We supply drives to builders of packaging and handling machines, who bolt them into their own frames. Their machines carry ten to forty axes, and the control cabinet and its motor cables now cost more floor and wiring time than the axes do. They need an integrated drive servo motor: a servo motor that carries its own inverter and controller, and runs from one cable with DC power, 24 V, real-time Ethernet and an enable signal.

It must bolt on where a standard 70 mm servo motor sits today. Fitters must read its status and set its address at the machine, and change failed electronics without uncoupling the shaft.

| Need | Target or limit |
|---|---|
| Output | 720 W: 1.15 N m at 6,000 rpm; 2.2 N m at stall; 8.7 N m peak |
| Supply | 250 to 700 V DC; full speed from 560 V up |
| Load at mid shaft end | 730 N radial at 1,000 rpm, 400 N at 6,000 rpm, a fifth of that axial; 15,000 h |
| Mounting | 70 mm flange, pilot 60 j6 x 2.5, four M5 on 75 or 82 mm circle |
| Shaft end | 14 k6 x 30 mm, smooth |
| Room behind the flange face | 290 mm long, 120 mm high; axes at 80 mm pitch |
| Mass | At most 5 kg, for one fitter |
| Surroundings | 40 °C air, no fan; IP54 |
| Position | Absolute over 4,096 turns, without homing |
| Stopping | Torque off when the enable goes, even with one fault |
| Electrical safety | IEC 61800-5-1 |
| Volume | 5,000 a year |
| Cost to make | At most 400 euros |

---

## What decides the design

Three demands pull against each other: 8.7 N m from a 70 mm section, an inverter that lives beside a hot motor without a fan, and 700 V in a case that also holds a touchable network port. Length, cost and the shaft load settle most of the rest.

## Where the electronics sit

| Layout | Result |
|---|---|
| In line behind the motor | About 210 cm³ of room in a 65 x 65 mm section takes the 222 mm motor to about 277 mm. It fits, but the boards, about 120 cm², become a stack of three or four, and the encoder is buried |
| Flat case on the motor's back | 259 mm long and 107 mm high. Two large boards, and the power module can shed its heat into an outer wall |

The flat case wins on cooling, board count and access. It starts 69 mm behind the flange face, which leaves the mounting screws free, and overhangs the motor's rear, where the cable socket faces down.

## 8.7 N m from a 70 mm section

A 3:1 reducer would need 18,000 rpm from the motor and add length and play, so the shaft drives directly.

The housing leaves a 63 mm bore. The stator has nine teeth with one coil each, and the rotor six poles of surface magnets. With 0.95 T assumed in the gap, the flux linkage is 150 turns x 0.866 x 0.95 T x 30 mm x 99 mm / 3 = 0.122 Vs. That gives 1.5 x 3 x 0.122 x √2 = 0.78 N m/A, so the peak takes 11.2 A, or 11.7 A with the rotor packs' skew. A 66 mm core would take 17.5 A, a crest of nearly 25 A, against a trip at 25 A. The core is therefore 99 mm long.

At 6,000 rpm the winding gives at most 398 V crest between phases. A 560 V bus covers that; at 250 V the speed ends near 3,700 rpm.

Nine teeth and six poles cog 18 times a turn. Three rotor packs, each turned by a third of that 20° period, cancel the main part. Three different sheets would need three dies. One sheet with three key notches needs one, and the cost aim decides for it.

Each 7 g magnet pulls outward with 37 N at full speed (7 g x 13.25 mm x 628²), so a glass bandage is wound over the bond. It leaves 0.5 mm to the stator.

## A shaft that carries 730 N

The load acts 31.5 mm ahead of the front bearing's middle, and the bearings are 157.5 mm apart. The front one carries 730 x 189 / 157.5 = 876 N, the rear one 146 N. A 6003 in front would last about 6,000 h. A 6203 of 9.5 kN lasts (9,500 / 876)³ = 1,275 million turns, or 21,000 h at 1,000 rpm, and about the same with 400 N at 6,000 rpm. The axial fifth and the washer's 50 N cut the latter to 16,000 h at worst.

Circlips and shoulders locate the front bearing on both rings. The rear 6001 floats against a wave washer; at 28 mm outside it passes the 30.6 mm stator bore on the finished rotor. Bending is highest under the front bearing: 23 N m on 17 mm gives 48 MPa. The 16.2 mm circlip groove just ahead of it sees 45 MPa; even tripled at its sharp corners, that is within C45's endurance.

The stator is shrunk in with 0.08 mm. Aluminium outgrows steel by 0.7 µm/K on this diameter, so a 75 K rise takes 0.05 mm of it. A set screw in a keyway takes the torque if the grip goes.

## Keeping motor heat out of the inverter

The case stands 1.4 mm off the housing on four plastic feet, which pass only 0.1 W/K (0.3 W/mK x 474 mm² / 1.4 mm). Air, seal, screws and earth strap bring the total to an estimated 0.55 W/K.

The module's 12 W goes up through an aluminium spreader and a soft pad into the cover. The pad, 2.4 mm thick when squeezed, costs 13 K (2.4 mm / (3 W/mK x 760 mm²) x 12 W). A milled land in the cover sets that squeeze.

## 700 V beside a network port

Everything tied to the bus lies on one side of a barrier on the power board. Polyester film lines the tray under the live pins, and a thicker film lies under the control board. Plastic sleeves line both openings into the motor. The winding thermistor has reinforced insulation of its own.

The enable works two channels: one cuts the gate drivers' supply, the other the gate signals. Both are read back.

## Pieces and processes at 5,000 a year

| Pieces | Material | Process and what it asks |
|---|---|---|
| Housing | 6063-T6 | Extruded, then bored and milled. A casting 197 mm long at 1.5° would taper by 5 mm a side |
| Front and rear shield | A380 | Die-cast with draft; bearing seats and spigots turned |
| Tray, cover | A380 | Die-cast, seats and rims milled. Milling the cover from a 240 cm³ block would work against the cost aim |
| Stator and rotor sheets | M400-50A, 0.5 mm | Stamped, 198 of each per motor |
| Shaft | C45 | Turned, ground |
| Balancing rings, heat spreader | Aluminium | Turned; sawn and drilled |
| Rear cap, earth strap | 5052, brass | Stamped |
| Thermal break, tooth insulators, module seat | PBT-GF30 V0 | Moulded |
| Window, shaft cap | PC, LDPE | Moulded |
| Slot liners, winding sleeve, foils | PET film | Die-cut; liners and sleeve also formed |
| Seals, thermal pad | Silicone, silicone sponge | Moulded or die-cut |
| Three boards, connection ring | FR4 | Made as circuit boards, placed and soldered |

Zinc for frame and case would be 2.4 times as heavy and take the unit from 4.2 to about 6 kg, so these are aluminium. Bearings, magnets, encoder, power module, connectors, O-rings and the warning label are bought.

## Leads, assembly and service

The phases cross from motor to case by a keyed blind-mate connector. Of the motor's leads, only the encoder's and the thermistor's are plugged by hand.

1. Wind the stator, shrink it into the housing and fit the rear shield.
2. Build the rotor, press it into the front shield and lower both in on a mandrel, against the magnets' pull.
3. Mount the encoder and close the rear cap.
4. Build and test the case apart, lower it onto the motor and drive four M4 screws past the boards.
5. Fit strap, leads, pad, cover, warning label and window.

To change the electronics, a fitter takes off the machine's cable, the cover, two plugs, the strap and four screws. The shaft stays coupled. The 6 µF on the DC bus can still hold 700 V when the cable comes off. Touchable pins would have to reach 60 V within 1 s, which takes 68 kΩ or less (1 s / (6 µF x ln(700 / 60))) and adds 7 W to the case. The socket's power pins therefore stand 2 mm deep in 5 mm wells that no finger enters, and that allows 5 s. Two 150 kΩ resistors in series across the bus need 4.4 s (300 kΩ x 6 µF x ln(700 / 60)), less than the cover's six screws take. They add 1.6 W at 700 V, which would warm the case by 3 K if it all left through the motor (1.6 W / 0.55 W/K). The air takes a share, so I count 3 K as the most. The address switch lies under the window, behind one screw.

## Check against the brief

| Target | Verdict |
|---|---|
| 1.15 N m at 6,000 rpm, 2.2 N m stall, 40 °C, no fan | To be tested. I expect the housing near 95 °C and the case near 93 °C on 700 V. Both would burn a hand, so the cover carries a hot-surface warning |
| 8.7 N m peak | To be tested: 11.7 A before saturation, which must be worked out first; past 12 A the core has to grow. The allowed 12 A crests at 17 A in a 15 A module, so peaks must be short |
| 250 to 700 V, full speed from 560 V | At most 398 V needed at no load; full-voltage running to be tested |
| Shaft load, 15,000 h | Met on bearing rating, 16,000 h at worst; grease life when hot to be tested |
| Flange and shaft end | Met: pilot 60 j6 x 2.5, M5 slots from 75 to 82 mm, smooth end 14 k6 x 30 |
| 290 x 120 mm, 80 mm pitch | Met: 259 long, 107.1 over the window screw, 70 wide |
| 5 kg | Met: 4.2 kg |
| IP54 | To be tested. The shaft seal's seat is empty, so the bearing's own seal guards the shaft. If it leaks, a lip seal must go in |
| Absolute over 4,096 turns | Met by the encoder |
| Torque off with one fault | Two channels; to be tested, once each single fault, also a short in the cable, is worked through |
| IEC 61800-5-1 | To be tested. The bus falls to 60 V in 4.4 s behind finger-safe pins, and the hot-surface warning is on the cover. The encoder and bus leads cross live parts and still need reinforced insulation |
| One cable | Met by the socket: 3 pins for bus and earth, 12 for 24 V, Ethernet and enable |
| Status, address, service | Status and service met, by three lamps and a case that lifts off. Address missed: four switch ways give 16, and forty axes need six ways and a wider port |
| 400 euros | Not costed; quotes are needed before release. One rotor die and cast case parts serve it |

The weak spot is heat. All electronics in the case must be grades for 105 °C or more, and the processor derates at 95 °C. In a 93 °C case its own heat takes it there, so rated output stays open: the cover needs fins, or the buyer's frame must draw off more heat, which we have yet to ask.

design.py (build123d, millimetres) builds the pieces and their assembly, and ends with product, the parts list, where each made piece names the folder of its shop programs. Its other words: bodies: what moves as one, the first standing still; joins: how the copies of a body hold; joints: a tree, each at 0 in the pose drawn; cables: drawn only; order: each copy with the way it comes from, and how far; show: about six seconds of the product at work; stands: false if it is held, hung or bolted down; mounted: what a wall, door or bench holds; in_place: wound, tied or threaded where it sits; carries: the load of its use; yearly: how many are made in a year; spec: the ratings, loads, sizes and flows of such a product; drives: what moves each axis; tools: tool points with their payload. Part 1 of 3:

FILE: design.py
"""Integrated servo drive: a six-pole servo motor with a 70 mm flange, and its inverter and controller on its back."""

import math

from build123d import *


# Motor pieces have z along the shaft, counted back from the flange face, and y up.
# Pieces of the electronics case lie as in the product, with z counted from the seam of tray and cover.
LENGTH = 259
MOTOR_LENGTH = 222
AXIS_HEIGHT = 35
SEAM_HEIGHT = 85
STOCK = 0.6  # machining stock on castings
DRAFT = 1.5
CORE_DRAFT = 2.5
LEAD_IN = 0.5
TAP_DRILL = {3: 2.5, 3.5: 2.9, 4: 3.3, 5: 4.2}
PITCH = {2: 0.4, 3: 0.5, 3.5: 0.6, 4: 0.7, 5: 0.8}
CLEARANCE = {2: 2.2, 3: 3.4, 3.5: 3.8, 4: 4.5}

# Body section
BODY_R = 35
FLANK_ANGLE = 10
NOTCH = 23
NOTCH_R = 3
BACK = 38.5  # flat back of the housing, above the axis
HALF_WIDTH = (BODY_R - NOTCH * math.sin(math.radians(FLANK_ANGLE))) / math.cos(math.radians(FLANK_ANGLE))

# Front shield: 70 mm servo flange with pilot 60 j6; its slots take M5 on a circle of 82 and run in to 75
FLANGE_FLAT = 34.25
FLANGE_T = 7.5
FLANGE_CORNER = 3
FLANGE_DRAFT = 1
NECK_FLAT = 18
SHIELD_SEAM = 21
SHIELD_END = 29
PILOT_D, PILOT_BORE, PILOT_H = 60, 54, 2.5
RECESS_Z = 0.5
SEAL_SEAT_D, SEAL_SEAT_Z = 40, 6.5
RELIEF_D, LIP_D, LIP_Z = 37, 30, 8.5
SLOT_W, SLOT_CIRCLES = 5.5, (75, 82)
HEAD_WAY_D, HEAD_WAY_END = 9, 44  # hollows in the notches pass the heads of M5 x 25 on the inner circle
TIE_CIRCLE, TIE_ANGLE = 70, 55.5
TIE_M, TIE_LENGTH, TIE_SINK_D, TIE_SINK = 3.5, 25, 7, 3
FRONT_HUB_D, POCKET_D, POCKET_Z = 46, 58, 3.5
FRONT_RIB, STUD_RIB, PINS_MEET = 2, 6, 12
STUD_Z, STUD_SEAT, STUD_SEAT_D, STUD_LENGTH, STUD_DEPTH, STUD_THREAD = 6.5, 33.6, 11, 20, 8, 9.5

# Bearings and their rings
FRONT_BEARING, FRONT_BEARING_Z = (17, 24.4, 40, 12), 10.5  # 6203: bore, inner ring, outside, width
REAR_BEARING, REAR_BEARING_Z = (12, 17.1, 28, 8), 170  # 6001: it passes through the stator on the finished rotor
BORE_CLIP_GROOVE, BORE_CLIP_T, BORE_CLIP_SLOT = 42.5, 1.75, 1.85  # DIN 472 40 x 1.75
SHAFT_CLIP_GROOVE, SHAFT_CLIP_T = 16.2, 1  # DIN 471 17 x 1
SHAFT_CLIP_SLOT = 1.1
RACE_DEPTH, WAVE_HEIGHT, SHIM_T = 0.6, 1.6, 0.5
WAVE_WASHER, SHIM_D = (27.6, 22.4, 0.4), 27.8  # outside, bore, thickness
FRONT_SEAT_D, REAR_SEAT_D = FRONT_BEARING[2] - 0.02, REAR_BEARING[2] + 0.02  # N7 holds the front ring, G7 lets the rear one float
FRONT_BEARING_END = FRONT_BEARING_Z + FRONT_BEARING[3]
REAR_BEARING_END = REAR_BEARING_Z + REAR_BEARING[3]

# Housing
HOUSING_END = 218
HOUSING_BORE, EXTRUDED_BORE = 63, 62
SPIGOT_D = HOUSING_BORE - 0.04
CORD, RING_GROOVE_W, RING_GROOVE_DEPTH = 1.5, 2, 1.15  # O-ring cord and its groove
RING_GROOVE_D = HOUSING_BORE - 2 * RING_GROOVE_DEPTH
RING_SETBACK = 3.5  # from a seam to its O-ring
SCALLOP_END, SCALLOP_R, BACK_CHAMFER = 56, 8, 4
MOTOR_PORT = (165, 28, 12)  # middle, width and length of the opening for the motor plug
ENCODER_PORT = (203, 14, 14)
PORT_R = 4.5
TIE_THREAD, REAR_THREAD, TRAY_THREAD = 9, 8, 8  # tapped depths

# Stator
SHEET, SHEETS, PACKS = 0.5, 198, 3
CORE_Z = 44
CORE_LENGTH = SHEET * SHEETS
CORE_END = CORE_Z + CORE_LENGTH
TEETH = 9
STATOR_D, STATOR_BORE = HOUSING_BORE + 0.08, 30.6  # shrunk in; a set screw in the keyway holds it when the housing is hot
KEYWAY_X, KEYWAY_W, KEYWAY_FLOOR = 4.4, 4.3, 29.9
KEY_SCREW_Z, KEY_SCREW_LENGTH = 117, 8  # under a bridge of the thermal break, so that it can't back out
TOOTH_W, TOOTH_FROM, TOOTH_TO, SLOT_FLOOR = 5.5, 17, 27.3, 28
SLOT_MOUTH, TIP_ANGLE = 2.4, 45
PEG_D, PEG_R, PEG_LENGTH = 1.6, 29.4, 2.5
LINER_T, LINER_R, LINER_FLAP, LINER_CUFF = 0.25, 0.25, 1.7, 3
BRIDGE_H, BRIDGE_R = 5, 2
CHEEK_T, CHEEK_H, CHEEK_W = 1.2, 11, 17
POST_D, POST_H = 2.8, 13
PIN_D, PIN_LENGTH, PIN_DEPTH, PIN_R, PIN_ANGLE = 1, 10, 5, 28.8, 8
COIL_FROM, COIL_TO, NEEDLE_WAY = 17.15, 26.95, 2.2
RING_Z, RING_D, RING_BORE, RING_HOLE = 158, 60.6, 35, 1.2
WRAP_BORE, WRAP_T, WRAP_END, WRAP_SEAM = RING_D + 0.1, 0.35, 165, 2  # sleeve round the winding head; its seam in degrees
WRAP_NOTCH_Z, WRAP_NOTCH_ANGLE = 161.3, 46
MOTOR_HEADER_SIZE, MOTOR_HEADER_FOOT, MOTOR_HEADER_WELL, HEADER_HOLE = (24.6, 10, 9), 18, 7.5, 1.4
MOTOR_PLUG_SIZE, BLADE_SIZE = (22.2, 6.6), (0.8, 4, 6)
MOTOR_MOUTH = AXIS_HEIGHT + MOTOR_HEADER_FOOT + MOTOR_HEADER_SIZE[2]
MOTOR_PLUG_TIP = MOTOR_MOUTH - MOTOR_HEADER_WELL + 1
TOOTH_ANGLES = [50 + 360 / TEETH * k for k in range(TEETH)]
THERMISTOR_R, THERMISTOR_ANGLE, THERMISTOR_HOLE = 21, TOOTH_ANGLES[2], 2
THERMISTOR_SIZE = (4.8, 3.2, 2.4)  # over its two shrink caps, which part the winding from the control board
PIN_ANGLES = [a + side * PIN_ANGLE for a in TOOTH_ANGLES for side in (-1, 1)]

# Rotor
POLES, SKEW = 6, 20 / 3
MAGNET_LENGTH = 32.5  # shorter than a pack, to clear the next pack's nibs
MAGNET_PITCH = (CORE_LENGTH - MAGNET_LENGTH) / (PACKS - 1)
PACK_ANGLES = [(360 / PACKS + SKEW) * k - SKEW for k in range(PACKS)]  # each pack rides on the key by another of its three notches
KEY_W, KEY_LENGTH, KEY_DEPTH, KEY_NOTCH, KEY_PLAY = 3, 90, 1.8, 1.4, 0.06  # section and depths to DIN 6885
ROTOR_BORE, ROTOR_D, MAGNET_D, MAGNET_ARC, BANDAGE_D = 18, 24, 29, 50, 29.6
NIB_W, NIB_H = 1.9, 0.8
BALANCE_D, BALANCE_T = 28, 4

# Shaft: end 14 k6 x 30 with a centre hole DIN 332 D M5
SHAFT_END_D, SHAFT_END = 14, 30
COLLAR_D, NECK_D, TAIL_D = 21, 16, 8
TAIL_Z, TAIL_END = 180, 192
CORE_SEAT_D = ROTOR_BORE + 0.02  # straight knurl
JOURNAL_FIT = 0.01  # k5
NOSE_THREAD, TAIL_THREAD = 12.5, 8
CAP_WALL, CAP_RIM_D, CAP_RIDGE_W, CAP_RIDGE_TOP, CAP_RIDGE_LENGTH = 0.9, 23, 6, 10.3, 27.5

# Rear shield, encoder and rear cap
REAR_HUB_Z, REAR_HUB_D, REAR_FUNNEL = 168, 34, 0.8
REAR_SEAT_Z = REAR_BEARING_END + WAVE_HEIGHT + SHIM_T
CUP_Z, CUP_FLOOR, CUP_D, CUP_BORE, CUP_HOLE = 179.5, 183, 60.4, 54.2, 22
LEAD_WAY_W, LEAD_WAY_FLOOR = 8, 28  # groove for the thermistor's lead
REAR_SPIGOT_Z = 211
LID_D, LID_T, LID_CIRCLE, LID_RING_D, LID_BOSS_D, LID_THREAD = 61.6, 2, 48, 58.5, 6.4, 7
LID_SEAT = MOTOR_LENGTH - LID_T
LID_RECESS_D = LID_D + 0.4
ENCODER_D, ENCODER_END, ENCODER_HUB_D, ENCODER_EARS, ENCODER_PLATE = 36.5, 214, 12, 45, 0.5
ENCODER_BOSS_D, ENCODER_RING_BORE, ENCODER_EAR_W = 30, 32, 5.8
ENCODER_RELIEF_D, ENCODER_RELIEF_Z = 38.6, CUP_FLOOR - 0.8  # the encoder floats with the shaft; only its spring plate's ears are seated
ENCODER_SCREW_Z = 211

# Tray and cover
CASE_FRONT, CASE_W, CASE_CORNER = 69, 70, 2.5
CASE_WALL, RIM_W = 2.2, 4.5
BREAK_T = 1.4
TRAY_UNDER = AXIS_HEIGHT + BACK + BREAK_T - SEAM_HEIGHT
TRAY_FLOOR = TRAY_UNDER + 2.5
OVERHANG_UNDER, OVERHANG_Y = -7.5, 221
OVERHANG_FLOOR = OVERHANG_UNDER + 2.5
HEEL_Z, HEEL_Y = -8.5, 225
SKIRT_Z, SKIRT_X = -14, 32.2
COVER_H, COVER_DRAFT, COVER_EDGE = 17, 5, 0.8
GATE_LAND = (40, 1.8)  # along the foot of the cover's front
CEILING = COVER_H - CASE_WALL
NOSE_DROP, NOSE_END = 4.6, 109
SHOULDER_DROP, SHOULDER_END, SHOULDER_X = 7.6, 106, 20.6
WAIST_Y, WAIST_Z, WAIST_X = 191, 6.5, 33.6
CORNER_X, CORNER_Y, CORNER_R, CORNER_Z = 25, 248.5, 5, 4
PANEL_H, PANEL_SLOPE = 0.8, 35
PANEL_TOP = COVER_H + PANEL_H
PANEL_X, PANEL_END_X, PANEL_ROWS = 25.6, 20.6, (124, 133, 231, 244)
FLUTE_W, FLUTE_PITCH, FLUTE_FROM, FLUTE_BREAK = 4.8, 8, 156.5, (188, 206.5)
LABEL_W, LABEL_T = 18, 0.2  # hot-surface warning, on the flat where the flutes break
NOSE_SCREW, MID_SCREW, REAR_SCREW = (20, 79), (27.7, 190.5), (30, 253.5)
NOSE_SEAT, MID_SEAT, SINK_D, SINK_EDGE = 9, 5, 7.6, 0.5
COVER_THREAD = 8.2
GASKET_SET, GASKET_GROOVE, GASKET_DEPTH, GASKET_W, GASKET_H = 2, 2, 1.6, 1.3, 2
TRAY_SCREWS = [(side * 22.5, y) for y in (91, 207) for side in (-1, 1)]
SEAL_FROM, SEAL_TO, SEAL_X, SEAL_W, SEAL_T = 70.5, 217, 31, 3, 2
BREAK_FOOT, RAIL_W, RAIL_T = (10.6, 13), 3, 1
FOIL_T, FOIL_X, FOIL_FROM, FOIL_TO = 0.25, 28.8, 97, 219
BARRIER_T, BARRIER_X, BARRIER_TO = 0.5, 29.6, 162
SLEEVE_PLAY, SLEEVE_WALL, SLEEVE_DEPTH, PROP_W, PROP_PLAY = 0.25, 1.2, 7.4, 18, 0.05
STRAP_Y, STRAP_LOW_X, STRAP_HIGH_X, STRAP_W, STRAP_T = 80.5, -5.5, 6.5, 7, 0.8
STRAP_PORT, STRAP_SINK, SPOT_D = (-4.25, STRAP_Y, 11.5, 9, 2), 0.3, 8

# Window
WINDOW_Y, WINDOW_W, WINDOW_L, WINDOW_H, WINDOW_T, WINDOW_SKIRT = 134.3, 38.6, 26, 3.2, 1.5, 1.2
WINDOW_SCREW, WINDOW_SINK, WINDOW_SINK_D, WINDOW_BOSS_D = (-5, 131), 1, 7.3, 9.3
LAMPS = [(-13, 132), (8, 132), (13, 132)]
PIPE_D, PIPE_END = 2.2, 14.5
SWITCH_AT, SWITCH_PORT = (10, 139.3), (9, 7)
WINDOW_SEAT = COVER_H + WINDOW_H - WINDOW_SINK
WINDOW_GASKET_T, WASHER_T = 2.5, 0.5

# Boards and what stands on them
BOARD_T, STATUS_T, BOARD_X = 1.6, 0.8, 29
BOARD_FROM, POWER_Z, POWER_TO = 87, -4, 224
STANDOFF_H, SPACER_H = 10, 3
POWER_TOP = POWER_Z + BOARD_T
CONTROL_Z, CONTROL_TO = POWER_TOP + STANDOFF_H, 159
CONTROL_TOP = CONTROL_Z + BOARD_T
STATUS_Z, STATUS_X, STATUS_FROM, STATUS_TO = CONTROL_TOP + SPACER_H, 24.5, 127, 146
STANDOFFS = [(side * x, y) for x, y in ((13.5, 91), (25, 130)) for side in (-1, 1)]
SCREW_WAY = 4.2  # the boards keep this far from the middles of the tray's screws
POWER_SCREWS = [(side * 25, 218) for side in (-1, 1)]
SPACERS = [(side * 21, 137) for side in (-1, 1)]
BOSS_D, BLIND_THREAD = 6.4, 4.4
MODULE_Y, MODULE_SIZE, MODULE_LIFT, MODULE_HOLES, MODULE_ROWS = 186, (22.7, 36, 3.1), 3.1, 32, 29
MODULE_TOP = POWER_TOP + MODULE_LIFT + MODULE_SIZE[2]
MODULE_POWER_PINS = [4.7 * (k - 3) for k in range(7)]
MODULE_SIGNAL_PINS = [15.8 - 1.44 * k for k in (0, 1, 4, 5, 8, 9, *range(12, 23))]
RESISTOR_AT, RESISTOR_SIZE, RESISTOR_PITCH = (21.5, 171), (3.9, 12), 15  # one on each side of the module, clear of its legs and of the case
SEAT_W, SEAT_WALL = 8.6, 1.2
SPREADER_SIZE, SPREADER_THREAD, PAD_T, PAD_SQUEEZE = (20, 38, 8), 5.5, 3, 0.6
LAND_Z = MODULE_TOP + SPREADER_SIZE[2] + PAD_T - PAD_SQUEEZE
POWER_PITCH, SIGNAL_PITCH = 7.62, 1
POWER_PLUG = (12, 8.5, 10, 15)  # depth and height of the header, how far the plug stands out of it, and the plug's height
SIGNAL_PLUG = (4.25, 2.9, 2, 2.8)
DC_HEADER = (0, 225.5)  # middle of the mouth
SIGNAL_MOUTHS = CONTROL_TO - 1
BUS_HEADER, ENCODER_HEADER, THERMISTOR_HEADER = (12, SIGNAL_MOUTHS), (-15, SIGNAL_MOUTHS), (23.5, SIGNAL_MOUTHS)
STACK_AT, STACK_WAYS, MEZZANINE_AT, MEZZANINE_WAYS, STACK_PITCH = (0, 91), 10, (-6, 140.5), 5, 1.27
SOCKET_Y, SOCKET_PORT, SOCKET_FLANGE, SOCKET_SCREW_X = 242, (27, 13), (48, 24, 2.5), 20
SOCKET_TOP, SOCKET_BOSS_Z, SOCKET_GASKET_T, SOCKET_GROOVE = -3.5, -0.5, 1.5, 1.2
EARTH_AT, LUG_T, LUG_WASHER_T = (-25, 229), 0.8, 0.4
LEAD_WINDOW = (0, 208.5, 13, 6, 1.5)  # in the power board: the plugs of encoder and thermistor pass through it


def polar(r, angle):
    return r * math.cos(math.radians(angle)), r * math.sin(math.radians(angle))


def turned(point, angle):
    c, s = polar(1, angle)
    return (point[0] * c - point[1] * s, point[0] * s + point[1] * c, *point[2:])


def both(point):
    return [(-point[0], point[1]), point]


def mirrored(half):
    """The corners of a whole outline from those on its +x side."""
    return [*half, *[(-p[0], *p[1:]) for p in reversed(half)]]


def outline(corners, plane=Plane.XY):
    """A face from its corners, (x, y) or (x, y, radius)."""
    points, ends = [Vector(p[0], p[1]) for p in corners], []
    for k, (corner, here) in enumerate(zip(corners, points)):
        back, on = (points[k - 1] - here).normalized(), (points[(k + 1) % len(points)] - here).normalized()
        radius, half = corner[2] if len(corner) > 2 else 0, math.radians(back.get_angle(on)) / 2
        run, rise = radius / math.tan(half), radius / math.sin(half) - radius
        ends.append((here + back * run, here + (back + on).normalized() * rise, here + on * run) if radius else (here, here, here))
    edges = []
    for (start, middle, end), following in zip(ends, ends[1:] + ends[:1]):
        edges += [Edge.make_three_point_arc(start, middle, end)] if start != end else []
        edges += [Edge.make_line(end, following[0])] if end != following[0] else []
    face = Face(Wire(edges))
    return plane * (face if face.normal_at().Z > 0 else -face)


def level(z):
    return Plane.XY.offset(z)


def panel(x, y, width, length, radius, z=0):
    """A rectangle with round corners about (x, y)."""
    return outline([(x + a * width / 2, y + b * length / 2, radius) for a, b in ((1, -1), (1, 1), (-1, 1), (-1, -1))], level(z))


def disc(x, y, d, z=0):
    return Face(Wire.make_circle(d / 2, Plane((x, y, z))))


def grown(face, by):
    return Face(face.outer_wire().offset_2d(by))


def drafted(face, height, angle):
    """The face raised (or sunk, with a negative height) and narrowing by the angle; a negative angle widens it."""
    up = Vector(0, 0, math.copysign(1, height))
    if angle < 0:
        return drafted(Pos(0, 0, height) * grown(face, abs(height) * math.tan(math.radians(-angle))), -height, -angle)
    return Solid.extrude_taper(face if face.normal_at().dot(up) > 0 else -face, up * abs(height), angle)


def spun(profile, at=(0, 0)):
    """A solid of revolution about z from (radius, z) corners."""
    return Pos(*at) * Solid.revolve(outline(profile, Plane.XZ), 360, Axis.Z)


def lean(depth, angle):
    return depth * math.tan(math.radians(angle))


def tapped(m, depth, at, along, flat=False):
    """A blind tapped hole, with the drilled run-out under its thread."""
    core, end = TAP_DRILL[m] / 2, drill_depth(m, depth)
    point = 0 if flat else lean(core, 20)
    return Plane(at, z_dir=along) * spun([(0, -0.2), (m / 2, -0.2), (m / 2, depth), (core, depth), (core, end), (0, end + point)])


def drill_depth(m, depth):
    return round(depth + 1.5 * PITCH[m] + 0.05, 2)


TIES = [polar(TIE_CIRCLE / 2, TIE_ANGLE + 90 * k) for k in range(4)]
HEAD_WAYS = [polar(SLOT_CIRCLES[0] / 2, 45 + 90 * k) for k in range(4)]
STRAP_LOW, STRAP_HIGH = (STRAP_LOW_X, STRAP_Y), (STRAP_HIGH_X, STRAP_Y)
LID_SCREWS = [polar(LID_CIRCLE / 2, 45 + 90 * k) for k in range(4)]
HEADER_PINS = [(POWER_PITCH * k, MOTOR_HEADER_FOOT + 1.6) for k in (1, 0, -1)]
ENCODER_SCREWS = both((ENCODER_EARS / 2, 0))
CROWN = (BODY_R / math.cos(math.radians(FLANK_ANGLE)), 0, BODY_R)
SIDE = [(HALF_WIDTH, -NOTCH, 1), CROWN]
LOWER_HALF = [(NOTCH, -HALF_WIDTH, 1), (NOTCH, -NOTCH, NOTCH_R), *SIDE]
HOUSING_CORNERS = [turned(CROWN, -90), *mirrored([*LOWER_HALF, (HALF_WIDTH, NOTCH), (HALF_WIDTH, BACK, 0.8)])]
TIP_END = (TOOTH_FROM - 1.4, TOOTH_W / 2 + lean(1.4, TIP_ANGLE))


def slot_corners(inset=0.0):
    """One side of a stator slot, in the frame of the tooth beside it: root of the tip, root of the tooth, corner of the floor."""
    flank, yoke = TOOTH_W / 2 + inset, TOOTH_TO - inset
    return [(TOOTH_FROM + lean(inset, TIP_ANGLE / 2), flank), (yoke, flank), (yoke, slot_floor(yoke, inset))]


def slot_floor(x, inset):
    """How far from a tooth's middle the floor of the slot beside it lies."""
    c, s = polar(1, 180 / TEETH)
    return (SLOT_FLOOR - inset - x * c) / s


def slot_outline():
    """A stator slot about the x axis, from inside the bore."""
    lip = (turned(TIP_END, -180 / TEETH)[0], -SLOT_MOUTH / 2)
    side = [(STATOR_BORE / 2 - 1, -SLOT_MOUTH / 2), lip, *[(*turned(p, -180 / TEETH), LINER_R + LINER_T) for p in slot_corners()]]
    return [*side, *[(p[0], -p[1], *p[2:]) for p in reversed(side)]]


# ---------------------------------------------------------------- motor frame


def stud_core():
    """The pin of a slide that cores the lead for the earth stud's thread."""
    return Plane((0, FLANGE_FLAT, STUD_Z), z_dir=(0, -1, 0)) * spun([(0, -1), (1.6, -1), (1.6, 0), (1.25, STUD_THREAD + 1), (0, STUD_THREAD + 1)])


def front_shield_casting():
    s, hub, wall, bore = STOCK, FRONT_HUB_D / 2, POCKET_D / 2, FRONT_BEARING[2] / 2
    deep = SHIELD_END + s - POCKET_Z
    plate = mirrored([(FLANGE_FLAT, -BODY_R, FLANGE_CORNER), (FLANGE_FLAT, FLANGE_FLAT, FLANGE_CORNER)])
    neck = mirrored([(4, 0.2 - BODY_R), *LOWER_HALF, (HALF_WIDTH, NOTCH, 1), (NOTCH, NOTCH, NOTCH_R), (NOTCH, HALF_WIDTH, 1), (NECK_FLAT, FLANGE_FLAT)])
    with BuildPart() as pockets:  # cored out between hub and spigot
        add(spun([(hub, SHIELD_END + s), (hub + lean(deep, 2), POCKET_Z, 1), (wall - lean(deep, 2), POCKET_Z, 1), (wall, SHIELD_END + s)]))
        for angle, width in ((0, FRONT_RIB), (90, STUD_RIB), (180, FRONT_RIB), (270, FRONT_RIB)):
            add(Rot(0, 0, angle) * drafted(panel((hub + wall) / 2, 0, 14, width + 2 * lean(deep, 2), 0, POCKET_Z), deep, 2), mode=Mode.SUBTRACT)
    with BuildPart() as casting:
        add(drafted(outline(plate, level(-s)), FLANGE_T + s, FLANGE_DRAFT))
        add(drafted(outline(neck, level(-s)), SHIELD_SEAM + 2 * s, FLANGE_DRAFT))
        add(spun([(0, -PILOT_H - s), (PILOT_D / 2 + s - 0.2, -PILOT_H - s), (PILOT_D / 2 + s, -s), (0, -s)]))
        add(spun([(0, SHIELD_SEAM), (SPIGOT_D / 2 + s + 0.1, SHIELD_SEAM), (SPIGOT_D / 2 + s - 0.2, SHIELD_END + s), (0, SHIELD_END + s)]))
        add(pockets.part, mode=Mode.SUBTRACT)
        add(spun([
            (0, -PILOT_H - s), (PILOT_BORE / 2 - s + 0.2, -PILOT_H - s), (PILOT_BORE / 2 - s - 0.2, RECESS_Z - s),
            (SEAL_SEAT_D / 2 - s + 0.2, RECESS_Z - s), (SEAL_SEAT_D / 2 - s - 0.2, SEAL_SEAT_Z - s),
            (RELIEF_D / 2 - s + 0.1, SEAL_SEAT_Z - s), (RELIEF_D / 2 - s - 0.1, LIP_Z - s),
            (LIP_D / 2 - s + 0.1, LIP_Z - s), (LIP_D / 2 - s - 0.2, FRONT_BEARING_Z + s),
            (bore - s - 0.35, FRONT_BEARING_Z + s), (bore - s + 0.35, SHIELD_END + s), (0, SHIELD_END + s),
        ]), mode=Mode.SUBTRACT)
        for k, (x, y) in enumerate(TIES):  # cored leads for slots and screws, and a blind hole that lightens each shoulder
            add(Rot(0, 0, 45 + 90 * k) * drafted(panel(sum(SLOT_CIRCLES) / 4, 0, 8.6, 5.1, 2.5, FLANGE_T), -FLANGE_T - s, CORE_DRAFT), mode=Mode.SUBTRACT)
            add(spun([(0, -s), (3.2, -s), (3, TIE_SINK - s), (1.8, TIE_SINK - s), (1.4, PINS_MEET), (1.8, SHIELD_SEAM + s), (0, SHIELD_SEAM + s)], (x, y)), mode=Mode.SUBTRACT)
            add(drafted(disc(y, x, 3.8, SHIELD_SEAM + s), 4 - SHIELD_SEAM, 1.5), mode=Mode.SUBTRACT)
        add(stud_core(), mode=Mode.SUBTRACT)
    return casting.part


def front_turning():
    """The front shield's turned contours, as (radius, z): outside and inside from the front, outside and inside from the rear."""
    c, pilot, spigot, bore = LEAD_IN, PILOT_D / 2, SPIGOT_D / 2, FRONT_SEAT_D / 2
    return (
        [(pilot - c, -PILOT_H), (pilot, c - PILOT_H), (pilot, 0), (50, 0)],
        [(PILOT_BORE / 2 + 0.3, -PILOT_H), (PILOT_BORE / 2, 0.3 - PILOT_H), (PILOT_BORE / 2, RECESS_Z), (SEAL_SEAT_D / 2 + c, RECESS_Z), (SEAL_SEAT_D / 2, RECESS_Z + c),
         (SEAL_SEAT_D / 2, SEAL_SEAT_Z), (RELIEF_D / 2, SEAL_SEAT_Z), (RELIEF_D / 2, LIP_Z), (LIP_D / 2, LIP_Z)],
        [(spigot - c, SHIELD_END), (spigot, SHIELD_END - 2 * c), (spigot, SHIELD_SEAM), (41, SHIELD_SEAM)],
        [(bore + c, SHIELD_END), (bore, SHIELD_END - 2 * c), (bore, FRONT_BEARING_Z), (LIP_D / 2, FRONT_BEARING_Z), (LIP_D / 2, LIP_Z)],
    )


def ring_groove(z):
    return spun([(RING_GROOVE_D / 2, z - RING_GROOVE_W / 2), (BODY_R, z - RING_GROOVE_W / 2), (BODY_R, z + RING_GROOVE_W / 2), (RING_GROOVE_D / 2, z + RING_GROOVE_W / 2)])


def make_front_shield():
    face, recess, spigot, seat = front_turning()
    with BuildPart() as shield:
        add(front_shield_casting())
        add(spun([(50, -5), (0, -5), (0, LIP_Z), *recess[::-1], *face]), mode=Mode.SUBTRACT)
        add(spun([(41, 30), (0, 30), (0, LIP_Z), *seat[::-1], *spigot]), mode=Mode.SUBTRACT)
        add(ring_groove(SHIELD_SEAM + RING_SETBACK), mode=Mode.SUBTRACT)
        extrude(disc(0, 0, BORE_CLIP_GROOVE, FRONT_BEARING_END), BORE_CLIP_SLOT, mode=Mode.SUBTRACT)
        with BuildSketch():
            with PolarLocations(sum(SLOT_CIRCLES) / 4, 4, 45):
                SlotCenterToCenter((SLOT_CIRCLES[1] - SLOT_CIRCLES[0]) / 2, SLOT_W)
        extrude(amount=FLANGE_T, mode=Mode.SUBTRACT)
        extrude([disc(x, y, HEAD_WAY_D, FLANGE_T) for x, y in HEAD_WAYS], SHIELD_SEAM - FLANGE_T, mode=Mode.SUBTRACT)
        for x, y in TIES:
            extrude(disc(x, y, CLEARANCE[TIE_M]), SHIELD_SEAM, mode=Mode.SUBTRACT)
            extrude(disc(x, y, TIE_SINK_D), TIE_SINK, mode=Mode.SUBTRACT)
        with BuildSketch(Plane((0, STUD_SEAT, STUD_Z), z_dir=(0, 1, 0))):  # bare seat of the earth stud
            Circle(STUD_SEAT_D / 2)
        extrude(amount=2, mode=Mode.SUBTRACT)
        add(tapped(4, STUD_THREAD, (0, STUD_SEAT, STUD_Z), (0, -1, 0)), mode=Mode.SUBTRACT)
    return shield.part


def back_plane(height):
    """A plane across the motor's back, with the case's x and y."""
    return Plane((0, height, 0), x_dir=(-1, 0, 0), z_dir=(0, 1, 0))


def port(size, z=0):
    return panel(0, size[0], size[1], size[2], PORT_R, z)


def make_housing():
    c, bore, web = LEAD_IN, HOUSING_BORE / 2, EXTRUDED_BORE / 2
    with BuildPart() as scallop:  # room for a mounting screw and its key
        extrude(back_plane(NOTCH) * outline([(NOTCH, 0), (45, 0), (45, SCALLOP_END), (NOTCH, SCALLOP_END, SCALLOP_R)]), 20)
        fillet([e for e in scallop.edges().group_by(Axis.Y)[0] if e.center().Z > 1 and e.center().X > -44], NOTCH_R)
        mirror(about=Plane.YZ)
    with BuildPart() as housing:
        extrude(outline(HOUSING_CORNERS, level(SHIELD_SEAM)), HOUSING_END - SHIELD_SEAM)
        add(spun([  # the stator stops on the step
            (0, SHIELD_SEAM), (bore + c, SHIELD_SEAM), (bore, SHIELD_SEAM + c), (bore, CORE_END), (web, CORE_END),
            (web, REAR_SPIGOT_Z - 1), (bore, REAR_SPIGOT_Z - 1), (bore, HOUSING_END - c), (bore + c, HOUSING_END), (0, HOUSING_END),
        ]), mode=Mode.SUBTRACT)
        add(scallop.part, mode=Mode.SUBTRACT)
        extrude([disc(x, y, HEAD_WAY_D, SHIELD_SEAM) for x, y in HEAD_WAYS], HEAD_WAY_END - SHIELD_SEAM, mode=Mode.SUBTRACT)
        extrude(outline([(BACK - BACK_CHAMFER, SHIELD_SEAM), (BACK, SHIELD_SEAM), (BACK, SHIELD_SEAM + BACK_CHAMFER)], Plane.YZ), BODY_R, both=True, mode=Mode.SUBTRACT)
        for size in (MOTOR_PORT, ENCODER_PORT):
            extrude(back_plane(BACK) * port(size), -12, mode=Mode.SUBTRACT)
        add([tapped(TIE_M, TIE_THREAD, (x, y, SHIELD_SEAM), (0, 0, 1)) for x, y in TIES], mode=Mode.SUBTRACT)
        add([tapped(3, REAR_THREAD, (x, y, HOUSING_END), (0, 0, -1)) for x, y in TIES], mode=Mode.SUBTRACT)
        add([tapped(4, TRAY_THREAD, (x, BACK, y), (0, -1, 0)) for x, y in TRAY_SCREWS], mode=Mode.SUBTRACT)
        extrude(back_plane(BACK) * disc(-KEYWAY_X, KEY_SCREW_Z, 4), -10, mode=Mode.SUBTRACT)  # M4 for the stator's set screw
        extrude(back_plane(BACK) * disc(*STRAP_LOW, SPOT_D), -STRAP_SINK, mode=Mode.SUBTRACT)  # bare seat of the earth strap
        add(tapped(3, BLIND_THREAD, (-STRAP_LOW_X, BACK - STRAP_SINK, STRAP_Y), (0, -1, 0)), mode=Mode.SUBTRACT)
    return housing.part


def rear_shield_casting():
    """A deep cup that carries the rear bearing in front of its floor and the encoder behind it."""
    s, top, bore = STOCK, MOTOR_LENGTH + STOCK, REAR_BEARING[2] / 2
    deep, hub = LID_SEAT + s - CUP_FLOOR, REAR_HUB_D / 2
    with BuildPart() as room:
        add(spun([(0, top), (LID_RECESS_D / 2 - s + 0.2, top), (LID_RECESS_D / 2 - s - 0.2, LID_SEAT + s), (CUP_BORE / 2, LID_SEAT + s), (CUP_BORE / 2 - lean(deep, DRAFT), CUP_FLOOR, 0.6), (0, CUP_FLOOR)]))
        add(spun([(0, CUP_FLOOR), (ENCODER_RELIEF_D / 2, CUP_FLOOR), (ENCODER_RELIEF_D / 2 - LEAD_IN, ENCODER_RELIEF_Z, 0.8), (0, ENCODER_RELIEF_Z)]))
        for k in range(4):
            rib = outline([(LID_CIRCLE / 2 - LID_BOSS_D / 2, -LID_BOSS_D / 2, 3), (31, -LID_BOSS_D / 2), (31, LID_BOSS_D / 2), (LID_CIRCLE / 2 - LID_BOSS_D / 2, LID_BOSS_D / 2, 3)], level(LID_SEAT + s))
            add(Rot(0, 0, 45 + 90 * k) * drafted(rib, -deep, -DRAFT), mode=Mode.SUBTRACT)
    with BuildPart() as casting:
        add(drafted(outline(HOUSING_CORNERS, level(top)), HOUSING_END - s - top, DRAFT))
        add(spun([
            (0, HOUSING_END), (SPIGOT_D / 2 + s + 0.1, HOUSING_END), (SPIGOT_D / 2 + s - 0.2, REAR_SPIGOT_Z), (CUP_D / 2, REAR_SPIGOT_Z),
            (CUP_D / 2 - lean(REAR_SPIGOT_Z - CUP_Z, DRAFT), CUP_Z, 1.5), (hub + lean(CUP_Z - REAR_HUB_Z, 2), CUP_Z, 1.5), (hub, REAR_HUB_Z - s), (0, REAR_HUB_Z - s),
        ]))
        add(room.part, mode=Mode.SUBTRACT)
        add(spun([(0, REAR_HUB_Z - s), (bore - s + 0.3, REAR_HUB_Z - s), (bore - s - 0.3, REAR_SEAT_Z - s), (CUP_HOLE / 2 - s + 0.2, REAR_SEAT_Z - s), (CUP_HOLE / 2 - s - 0.2, CUP_FLOOR), (0, CUP_FLOOR)]), mode=Mode.SUBTRACT)
    return casting.part


def rear_turning():
    """The rear shield's turned contours, as (radius, z): spigot, bearing seat and the recess for the cap."""
    c, spigot, bore = LEAD_IN, SPIGOT_D / 2, REAR_SEAT_D / 2
    return (
        [(spigot - c, REAR_SPIGOT_Z), (spigot, REAR_SPIGOT_Z + 2 * c), (spigot, HOUSING_END), (51, HOUSING_END)],
        [(bore + REAR_FUNNEL, REAR_HUB_Z), (bore, REAR_BEARING_Z), (bore, REAR_SEAT_Z), (CUP_HOLE / 2, REAR_SEAT_Z), (CUP_HOLE / 2, CUP_FLOOR)],
        [(LID_RECESS_D / 2 + 0.3, MOTOR_LENGTH), (LID_RECESS_D / 2, MOTOR_LENGTH - 0.3), (LID_RECESS_D / 2, LID_SEAT), (19, LID_SEAT)],
    )


def make_rear_shield():
    spigot, seat, recess = rear_turning()
    with BuildPart() as shield:
        add(rear_shield_casting())
        add(spun([(51, REAR_SPIGOT_Z - 1), (spigot[0][0], REAR_SPIGOT_Z - 1), *spigot]), mode=Mode.SUBTRACT)
        add(spun([(0, REAR_HUB_Z - 1), (22, REAR_HUB_Z - 1), (22, REAR_HUB_Z), *seat, (0, CUP_FLOOR)]), mode=Mode.SUBTRACT)
        add(spun([(0, MOTOR_LENGTH + 1), (51, MOTOR_LENGTH + 1), (51, MOTOR_LENGTH), *recess[:-1], (0, LID_SEAT)]), mode=Mode.SUBTRACT)
        add(ring_groove(HOUSING_END - RING_SETBACK), mode=Mode.SUBTRACT)
        with BuildSketch(level(LID_SEAT)):
            Circle((LID_RING_D + RING_GROOVE_W) / 2)
            Circle((LID_RING_D - RING_GROOVE_W) / 2, mode=Mode.SUBTRACT)
        extrude(amount=-RING_GROOVE_DEPTH, mode=Mode.SUBTRACT)
        extrude(back_plane(BACK) * port(ENCODER_PORT), -14, mode=Mode.SUBTRACT)
        extrude(back_plane(LEAD_WAY_FLOOR) * panel(0, (REAR_HUB_Z + ENCODER_PORT[0]) / 2, LEAD_WAY_W, ENCODER_PORT[0] - REAR_HUB_Z, 0), 5, mode=Mode.SUBTRACT)
        for x, y in TIES:
            extrude(disc(x, y, CLEARANCE[3], HOUSING_END), MOTOR_LENGTH - HOUSING_END, mode=Mode.SUBTRACT)
        for x, y in ENCODER_SCREWS:
            extrude(disc(x, y, 3, CUP_Z), CUP_FLOOR - CUP_Z, mode=Mode.SUBTRACT)
        add([tapped(3, LID_THREAD, (x, y, LID_SEAT), (0, 0, -1)) for x, y in LID_SCREWS], mode=Mode.SUBTRACT)
    return shield.part


def make_rear_cap():
    with BuildPart() as cap:
        with BuildSketch():
            Circle(LID_D / 2)
            with Locations(*LID_SCREWS):
                Circle(CLEARANCE[3] / 2, mode=Mode.SUBTRACT)
        extrude(amount=LID_T)
    return cap.part


# ---------------------------------------------------------------- stator


def make_stator_sheet():
    with BuildPart() as sheet:
        with BuildSketch():
            Circle(STATOR_D / 2)
            Circle(STATOR_BORE / 2, mode=Mode.SUBTRACT)
            with PolarLocations(0, TEETH, 180 / TEETH):
                add(outline(slot_outline()), mode=Mode.SUBTRACT)
            with PolarLocations(PEG_R, TEETH):
                Circle(PEG_D / 2, mode=Mode.SUBTRACT)
            with Locations((KEYWAY_FLOOR + 2, -KEYWAY_X)):
                RectangleRounded(4, KEYWAY_W, 0.4, mode=Mode.SUBTRACT)
        extrude(amount=SHEET)
    return sheet.part


def liner_line(inset):
    """The corners of a slot liner's face that lies this far off the steel, about the x axis."""
    tip, root, floor = slot_corners(inset)
    side = [turned(p, -180 / TEETH) for p in ((tip[0] - polar(LINER_FLAP, TIP_ANGLE)[0], tip[1] + polar(LINER_FLAP, TIP_ANGLE)[1]), tip, root, floor)]
    return [*side, *[(x, -y) for x, y in reversed(side)]]


def liner_section():
    faces = [[(*p, radius if 0 < k < 7 else 0) for k, p in enumerate(liner_line(inset))] for inset, radius in ((0, LINER_R + LINER_T), (LINER_T, LINER_R))]
    return outline(faces[0] + faces[1][::-1], level(-LINER_CUFF))


def make_slot_liner():
    with BuildPart() as liner:
        extrude(liner_section(), CORE_LENGTH + 2 * LINER_CUFF)
    return liner.part


def insulator_hollows():
    """Under the bridge, and under the posts, where the liners stand out of the core."""
    bridge = drafted(panel((TOOTH_FROM + TOOTH_TO) / 2, 0, TOOTH_TO - TOOTH_FROM - 0.6, TOOTH_W - 2 * CHEEK_T, 0.6), BRIDGE_H - CHEEK_T, 1)
    return [bridge, *[drafted(panel(TOOTH_TO - 0.4, polar(PIN_R, side * PIN_ANGLE)[1], 1, POST_D - 0.4, 0), LINER_CUFF + 0.2, 1) for side in (-1, 1)]]


def make_tooth_insulator():
    """Stands on the end of a tooth that points along x: a bridge under the coil, two cheeks, two posts for pins, and a peg."""
    inner, outer = TOOTH_FROM - 0.1, TOOTH_TO + 0.1
    with BuildPart() as insulator:
        extrude(outline(mirrored([(TOOTH_W / 2 - 0.05, 0), (TOOTH_W / 2 - 0.1, BRIDGE_H, BRIDGE_R - LINER_T)]), Plane.YZ.offset(inner - 0.5)), outer - inner + 1)
        add(drafted(outline([(inner, -TOOTH_W / 2), (inner, TOOTH_W / 2), (inner - 0.8, TOOTH_W / 2 + 0.8), (inner - 1.4, TOOTH_W / 2 + 0.8), (inner - 1.4, -TOOTH_W / 2 - 0.8), (inner - 0.8, -TOOTH_W / 2 - 0.8)]), CHEEK_H - 2, 0.6))
        add(drafted(panel(outer + CHEEK_T / 2, 0, CHEEK_T, CHEEK_W, 0.4), CHEEK_H, 0.6))
        add(drafted(panel(PEG_R - 0.55, 0, 2.7, 6, 0.5), 1.5, 1))
        add(spun([(0, 0), (PEG_D / 2 - 0.06, 0), (PEG_D / 2 - 0.06, 0.3 - PEG_LENGTH), (PEG_D / 2 - 0.3, -PEG_LENGTH), (0, -PEG_LENGTH)], (PEG_R, 0)))
        for side in (-1, 1):
            x, y = polar(PIN_R, side * PIN_ANGLE)
            add(drafted(disc(x, y, POST_D), POST_H, 0.6))
            extrude(disc(x, y, PIN_D + 0.1, POST_H), -PIN_DEPTH, mode=Mode.SUBTRACT)
        add(insulator_hollows(), mode=Mode.SUBTRACT)
    return insulator.part


def coil_build(x):
    """How thick a coil is: it reaches the needle's way, or the liner on the slot's floor."""
    return min(lean(x, 180 / TEETH) - NEEDLE_WAY / 2, slot_floor(x, LINER_T)) - TOOTH_W / 2 - LINER_T


def make_coil():
    """50 turns of 0.75 mm wire, 27 mm2 over the enamel, needle-wound into 38 mm2 and drawn as their envelope."""
    width, length = TOOTH_W + 2 * LINER_T, CORE_LENGTH + 2 * BRIDGE_H
    c, s = polar(1, 180 / TEETH)
    thickest = (SLOT_FLOOR - LINER_T + s * NEEDLE_WAY / 2) * c
    with BuildPart() as coil:
        loft([Plane.YZ.offset(x) * panel(0, CORE_LENGTH / 2, width + 2 * coil_build(x), length + 2 * coil_build(x), BRIDGE_R + coil_build(x)) for x in (COIL_FROM, thickest, COIL_TO)], ruled=True)
        extrude(Plane.YZ * panel(0, CORE_LENGTH / 2, width, length, BRIDGE_R), TOOTH_TO, mode=Mode.SUBTRACT)
    return coil.part


def make_coil_pin():
    with BuildPart() as pin:
        extrude(disc(0, 0, PIN_D), PIN_LENGTH)
    return pin.part


def make_connection_ring():
    with BuildPart() as ring:
        with BuildSketch():
            Circle(RING_D / 2)
            Circle(RING_BORE / 2, mode=Mode.SUBTRACT)
            with Locations(*[polar(PIN_R, a) for a in PIN_ANGLES]):
                Circle(RING_HOLE / 2, mode=Mode.SUBTRACT)
            with Locations(polar(THERMISTOR_R, THERMISTOR_ANGLE)):  # guides the thermistor's lead
                Circle(THERMISTOR_HOLE / 2, mode=Mode.SUBTRACT)
            with Locations(*HEADER_PINS):
                Circle(HEADER_HOLE / 2, mode=Mode.SUBTRACT)
        extrude(amount=BOARD_T)
    return ring.part


def wrap_sector(bottom, start, angle):
    wall = [(WRAP_BORE / 2, bottom), (WRAP_BORE / 2 + WRAP_T, bottom), (WRAP_BORE / 2 + WRAP_T, WRAP_END - CORE_END), (WRAP_BORE / 2, WRAP_END - CORE_END)]
    return Solid.revolve(Rot(0, 0, start) * outline(wall, Plane.XZ), angle, Axis.Z)


def make_winding_sleeve():
    """Lies between the housing and the pins, coil ends and ring; its seam falls between two teeth, and the motor plug passes its notch."""
    with BuildPart() as sleeve:
        add(wrap_sector(0, -90, 360 - WRAP_SEAM))
        add(wrap_sector(WRAP_NOTCH_Z - CORE_END, 90 - WRAP_NOTCH_ANGLE / 2, WRAP_NOTCH_ANGLE), mode=Mode.SUBTRACT)
    return sleeve.part


def motor_plug_section(play, z):
    """Seen from above, with one corner cut off as its key."""
    x, y = (size / 2 + play for size in MOTOR_PLUG_SIZE)
    return outline([(x, -y, 1 + play), (x, y - 2), (x - 2, y), (-x, y, 1 + play), (-x, -y, 1 + play)], level(z))


def blades(z):
    return [panel(POWER_PITCH * k, 0, *BLADE_SIZE[:2], 0, z) for k in (-1, 0, 1)]


def make_motor_header():
    """Lies on the connection ring with its mouth up, at the origin."""
    width, length, height = MOTOR_HEADER_SIZE
    with BuildPart() as header:
        extrude(panel(0, RING_Z + BOARD_T + length / 2 - MOTOR_PORT[0], width, length, 0.5), -height)
        extrude(motor_plug_section(0.1, 0), -MOTOR_HEADER_WELL, mode=Mode.SUBTRACT)
        loft([motor_plug_section(0.1, -1), motor_plug_section(0.1 + LEAD_IN, 0)], mode=Mode.SUBTRACT)
        extrude(blades(-MOTOR_HEADER_WELL), BLADE_SIZE[2])
    return header.part


def make_motor_plug():
    """Hangs under the power board, and finds the header as the case is lowered; its tip is at the origin."""
    with BuildPart() as plug:
        loft([motor_plug_section(-LEAD_IN, 0), motor_plug_section(0, 1)])
        extrude(motor_plug_section(0, 1), SEAM_HEIGHT + POWER_Z - MOTOR_PLUG_TIP - 1)
        extrude(blades(0), BLADE_SIZE[2], mode=Mode.SUBTRACT)
    return plug.part


def make_thermistor():
    with BuildPart() as bead:
        Box(*THERMISTOR_SIZE, align=(Align.CENTER, Align.CENTER, Align.MIN))
        fillet(bead.edges().group_by(Axis.Z)[-1], 0.5)
    return bead.part


# ---------------------------------------------------------------- rotor


SHAFT_STEPS = [  # diameter, from, to
    (SHAFT_END_D, -SHAFT_END, 0),
    (FRONT_BEARING[0] + JOURNAL_FIT, 0, FRONT_BEARING_END),
    (COLLAR_D, FRONT_BEARING_END, CORE_Z - BALANCE_T),
    (CORE_SEAT_D, CORE_Z - BALANCE_T, CORE_END + BALANCE_T + 1),
    (NECK_D, CORE_END + BALANCE_T + 1, REAR_BEARING_Z),
    (REAR_BEARING[0] + JOURNAL_FIT, REAR_BEARING_Z, TAIL_Z),
    (TAIL_D - 0.01, TAIL_Z, TAIL_END),
]


def shaft_profile(steps):
    """Corners (radius, z), with a lead-in on each step's free end."""
    corners = []
    for d, start, end in steps:
        corners += [(d / 2 - LEAD_IN, start), (d / 2, start + LEAD_IN)] if start <= FRONT_BEARING_END else [(d / 2, start)]
        corners += [(d / 2, end - LEAD_IN), (d / 2 - LEAD_IN, end)] if end > FRONT_BEARING_END else [(d / 2, end)]
    return corners


def key_outline():
    """The key and its seat, along the middle of the core."""
    with BuildSketch(Plane((ROTOR_BORE / 2 - KEY_DEPTH, 0, CORE_Z + CORE_LENGTH / 2), x_dir=(0, 0, 1), z_dir=(1, 0, 0))) as key:
        SlotOverall(KEY_LENGTH, KEY_W)
    return key.sketch


def make_rotor_key():
    with BuildPart() as key:
        extrude(key_outline(), KEY_W)
    return key.part

def make_shaft():
    clip = FRONT_BEARING_Z - SHAFT_CLIP_SLOT
    with BuildPart() as shaft:
        add(spun([(0, -SHAFT_END), *shaft_profile(SHAFT_STEPS), (0, TAIL_END)]))
        add(spun([(SHAFT_CLIP_GROOVE / 2, clip), (10, clip), (10, FRONT_BEARING_Z), (SHAFT_CLIP_GROOVE / 2, FRONT_BEARING_Z)]), mode=Mode.SUBTRACT)
        extrude(key_outline(), KEY_W, mode=Mode.SUBTRACT)
        for m, depth, z, way in ((5, NOSE_THREAD, -SHAFT_END, 1), (3, TAIL_THREAD, TAIL_END, -1)):  # tapped centre holes
            add(tapped(m, depth, (0, 0, z), (0, 0, way)), mode=Mode.SUBTRACT)
            add(spun([(0, z), (m / 2 + 0.8, z), (0, z + way * lean(m / 2 + 0.8, 60))]), mode=Mode.SUBTRACT)
    return shaft.part


def rotor_notches():
    """The corners of the three notches that set the skew; each lies under a pole, where the core carries least flux."""
    half, top = (KEY_W + KEY_PLAY) / 2, ROTOR_BORE / 2 + KEY_NOTCH
    return [[turned(p, -angle) for p in ((top - 2.4, -half), (top, -half, 0.2), (top, half, 0.2), (top - 2.4, half))] for angle in PACK_ANGLES]


def make_rotor_sheet():
    with BuildPart() as sheet:
        with BuildSketch():
            Circle(ROTOR_D / 2)
            with PolarLocations(ROTOR_D / 2, POLES, 180 / POLES):  # nibs space the magnets
                RectangleRounded(2 * NIB_H, NIB_W, 0.3)
            Circle(ROTOR_BORE / 2, mode=Mode.SUBTRACT)
            add([outline(corners) for corners in rotor_notches()], mode=Mode.SUBTRACT)
        extrude(amount=SHEET)
    return sheet.part


def make_magnet():
    with BuildPart() as magnet:
        revolve(Rot(0, 0, -MAGNET_ARC / 2) * outline([(ROTOR_D / 2 + 0.03, 0), (MAGNET_D / 2, 0), (MAGNET_D / 2, MAGNET_LENGTH), (ROTOR_D / 2 + 0.03, MAGNET_LENGTH)], Plane.XZ), Axis.Z, MAGNET_ARC)
    return magnet.part


def make_sleeve(bore, outside, length, edge=0.0):
    with BuildPart() as sleeve:
        with BuildSketch():
            Circle(outside / 2)
            Circle(bore / 2, mode=Mode.SUBTRACT)
        extrude(amount=length)
        if edge:
            chamfer(sleeve.edges().filter_by(GeomType.CIRCLE), edge)
    return sleeve.part


def make_bandage():
    return make_sleeve(MAGNET_D, BANDAGE_D, CORE_LENGTH)


def make_balancing_ring():
    return make_sleeve(ROTOR_BORE, BALANCE_D, BALANCE_T, LEAD_IN)


def cap_room():
    """The inside of the shaft cap: it narrows until it grips the shaft's tip, and runs up into the ridge as a slot 4.2 wide at the mouth."""
    r = SHAFT_END_D / 2
    with BuildPart() as room:
        add(spun([(0, 0), (r + 0.27, 0), (r - 0.11, SHAFT_END), (0, SHAFT_END)]))
        add(drafted(panel(0, (CAP_RIDGE_TOP - CAP_WALL) / 2 + 2, CAP_RIDGE_W - 2 * CAP_WALL, CAP_RIDGE_TOP - CAP_WALL - 4, 0.5), CAP_RIDGE_LENGTH - CAP_WALL, 0.6))
    return room.part


def make_shaft_cap():
    r, top = SHAFT_END_D / 2 + CAP_WALL, SHAFT_END + 1
    with BuildPart() as cap:
        add(spun([(0, 0), (CAP_RIM_D / 2, 0), (CAP_RIM_D / 2 - 0.05, 1, 0.4), (r + 0.35, 1, 0.6), (r, top, 1.2), (0, top)]))
        add(drafted(panel(0, CAP_RIDGE_TOP / 2 + 2, CAP_RIDGE_W, CAP_RIDGE_TOP - 4, 1), CAP_RIDGE_LENGTH, 0.6))
        add(cap_room(), mode=Mode.SUBTRACT)
    return cap.part


# ---------------------------------------------------------------- electronics case

CASE_Y, CASE_L = (CASE_FRONT + LENGTH) / 2, LENGTH - CASE_FRONT
ROOM_X = CASE_W / 2 - RIM_W
BOSS_REACH = 6.5  # from a cover screw to the room inside
COVER_SCREWS = [(*at, seat) for screw, seat in ((NOSE_SCREW, NOSE_SEAT), (MID_SCREW, MID_SEAT), (REAR_SCREW, CORNER_Z)) for at in both(screw)]


def room_outline():
    """The room inside tray and cover at their seam; it keeps the six screws outside the gasket."""
    nose, waist, rear = NOSE_SCREW[1] + BOSS_REACH, MID_SCREW[0] - BOSS_REACH, CORNER_Y - 2.5
    return outline(mirrored([
        (NOSE_SCREW[0] - BOSS_REACH, CASE_FRONT + RIM_W, 2.5), (NOSE_SCREW[0] - BOSS_REACH, nose, 6), (ROOM_X, nose, 2.5),
        (ROOM_X, MID_SCREW[1] - BOSS_REACH, 2.5), (waist, MID_SCREW[1] - BOSS_REACH, 6), (waist, MID_SCREW[1] + BOSS_REACH, 6), (ROOM_X, MID_SCREW[1] + BOSS_REACH, 2.5),
        (ROOM_X, rear, 2.5), (CORNER_X - 2.5, rear, 5), (CORNER_X - 2.5, LENGTH - RIM_W, 2.5),
    ]))


def gasket_band(width, z):
    return Pos(0, 0, z) * (grown(room_outline(), GASKET_SET + width / 2) - grown(room_outline(), GASKET_SET - width / 2))


def nose_pockets(z, depth):
    """Core out the corners beside the nose screws, outside the gasket."""
    left, knee, right, front, back = NOSE_SCREW[0] - 2.5, NOSE_SCREW[0] + 4.8, CASE_W / 2 - 2.8, CASE_FRONT + 2.7, NOSE_SCREW[1] + 2.8
    corners = [(left, front), (right, front), (right, back), (knee, back), (knee, front + 3.2), (left, front + 3.2)]
    pocket = drafted(outline([(x, y, 1.4) for x, y in corners], level(z)), depth, CORE_DRAFT)
    return [pocket, pocket.mirror(Plane.YZ)]


def tray_leads():
    """Cored leads for the threads of the cover's screws."""
    return [drafted(disc(x, y, 3.2, STOCK), OVERHANG_UNDER - STOCK, CORE_DRAFT) for x, y, _ in COVER_SCREWS]


def tray_room():
    step = outline([(OVERHANG_Y - 3, TRAY_FLOOR - 1), (OVERHANG_Y + 2, OVERHANG_FLOOR), (LENGTH, OVERHANG_FLOOR), (LENGTH, TRAY_FLOOR - 1)], Plane.YZ)
    bosses = [(x, y, POWER_Z + STOCK) for x, y in (*STANDOFFS, *POWER_SCREWS, STRAP_HIGH)] + [(x, y, SOCKET_BOSS_Z) for x, y in both((SOCKET_SCREW_X, SOCKET_Y))] + [(*EARTH_AT, SOCKET_BOSS_Z + LUG_WASHER_T)]
    with BuildPart() as room:
        add(drafted(Pos(0, 0, STOCK) * room_outline(), TRAY_FLOOR - STOCK, 3))
        fillet(room.edges().group_by(Axis.Z)[0], 1)
        extrude(step, CASE_W, both=True, mode=Mode.SUBTRACT)
        add([drafted(disc(x, y, BOSS_D, top), TRAY_FLOOR - 0.5 - top, -3) for x, y, top in bosses], mode=Mode.SUBTRACT)
        for face in (port(MOTOR_PORT, TRAY_UNDER - STOCK), port(ENCODER_PORT, TRAY_UNDER - STOCK), panel(*STRAP_PORT, TRAY_UNDER - STOCK)):
            add(drafted(face, TRAY_FLOOR - TRAY_UNDER + STOCK + 0.1, -5))
        add(drafted(panel(0, SOCKET_Y, *SOCKET_PORT, 3, OVERHANG_UNDER), OVERHANG_FLOOR - OVERHANG_UNDER + 0.1, -5))
    return room.part


def tray_casting():
    under, low = TRAY_UNDER - STOCK, SKIRT_Z - 1
    overhang = outline([(OVERHANG_Y - 0.3, low), (OVERHANG_Y, HEEL_Z), (HEEL_Y, HEEL_Z), (HEEL_Y + 0.3, OVERHANG_UNDER), (LENGTH + 1, OVERHANG_UNDER), (LENGTH + 1, low)], Plane.YZ)
    channel = outline(mirrored([(SKIRT_X + 0.4, low), (SKIRT_X, under)]), Plane.XZ)
    with BuildPart() as casting:
        add(drafted(panel(0, CASE_Y, CASE_W, CASE_L, CASE_CORNER, STOCK), SKIRT_Z - STOCK, DRAFT))
        extrude(overhang, CASE_W, both=True, mode=Mode.SUBTRACT)
        extrude(channel, -LENGTH, mode=Mode.SUBTRACT)
        add([tray_room(), *nose_pockets(STOCK, TRAY_FLOOR - STOCK), *tray_leads()], mode=Mode.SUBTRACT)
    return casting.part


def make_tray():
    down = (0, 0, -1)
    with BuildPart() as tray:
        add(tray_casting())
        split(bisect_by=Plane.XY, keep=Keep.BOTTOM)
        extrude(panel(0, CASE_Y, 2 * SKIRT_X, LENGTH, 0, TRAY_UNDER), -2, mode=Mode.SUBTRACT)
        extrude(gasket_band(GASKET_GROOVE, 0), GASKET_DEPTH, down, mode=Mode.SUBTRACT)
        for x, y in (*STANDOFFS, *POWER_SCREWS, STRAP_HIGH):  # spot faces, left bare
            extrude(disc(x, y, SPOT_D, POWER_Z), 1, mode=Mode.SUBTRACT)
        extrude(disc(*EARTH_AT, SPOT_D, SOCKET_BOSS_Z), 1, mode=Mode.SUBTRACT)  # bare seat of the earth lug
        for x, y in STANDOFFS:
            extrude(disc(x, y, 3, POWER_Z), TRAY_UNDER - POWER_Z, mode=Mode.SUBTRACT)
        for x, y in TRAY_SCREWS:
            extrude(disc(x, y, CLEARANCE[4], TRAY_FLOOR), TRAY_UNDER - TRAY_FLOOR, mode=Mode.SUBTRACT)
        for x, y in both(REAR_SCREW):
            extrude(disc(x, y, 4), OVERHANG_UNDER, mode=Mode.SUBTRACT)
        add([tapped(4, COVER_THREAD, at, down, flat=True) for at in both(NOSE_SCREW) + both(MID_SCREW)], mode=Mode.SUBTRACT)
        add([tapped(3, BLIND_THREAD, (x, y, POWER_Z), down, flat=True) for x, y in (*POWER_SCREWS, STRAP_HIGH)], mode=Mode.SUBTRACT)
        add(tapped(3, BLIND_THREAD + 0.8, (*EARTH_AT, SOCKET_BOSS_Z), down, flat=True), mode=Mode.SUBTRACT)
        add([tapped(3, BLIND_THREAD + 0.8, (x, y, OVERHANG_UNDER), (0, 0, 1), flat=True) for x, y in both((SOCKET_SCREW_X, SOCKET_Y))], mode=Mode.SUBTRACT)
    return tray.part


def nose_waste(drop, end, top):
    """Seen from the side: what lies above an arc that leaves the level top at end and has fallen by drop at the case's front."""
    radius = ((end - CASE_FRONT) ** 2 + drop**2) / (2 * drop)
    front = CASE_FRONT - 1
    low = top - radius + math.sqrt(radius**2 - (end - front) ** 2)
    with BuildSketch(Plane.YZ) as waste:
        with BuildLine():
            TangentArc((end, top), (front, low), tangent=(-1, 0))
            Polyline((front, low), (front, top + 2), (end, top + 2), (end, top))
        make_face()
    return waste.sketch


def cover_land(z, margin=1):
    """Over the power module; it is milled with the rim, and so sets the pad's squeeze."""
    return panel(0, MODULE_Y, SPREADER_SIZE[0] + 2 * margin, SPREADER_SIZE[1] + 2 * margin, 2, z)
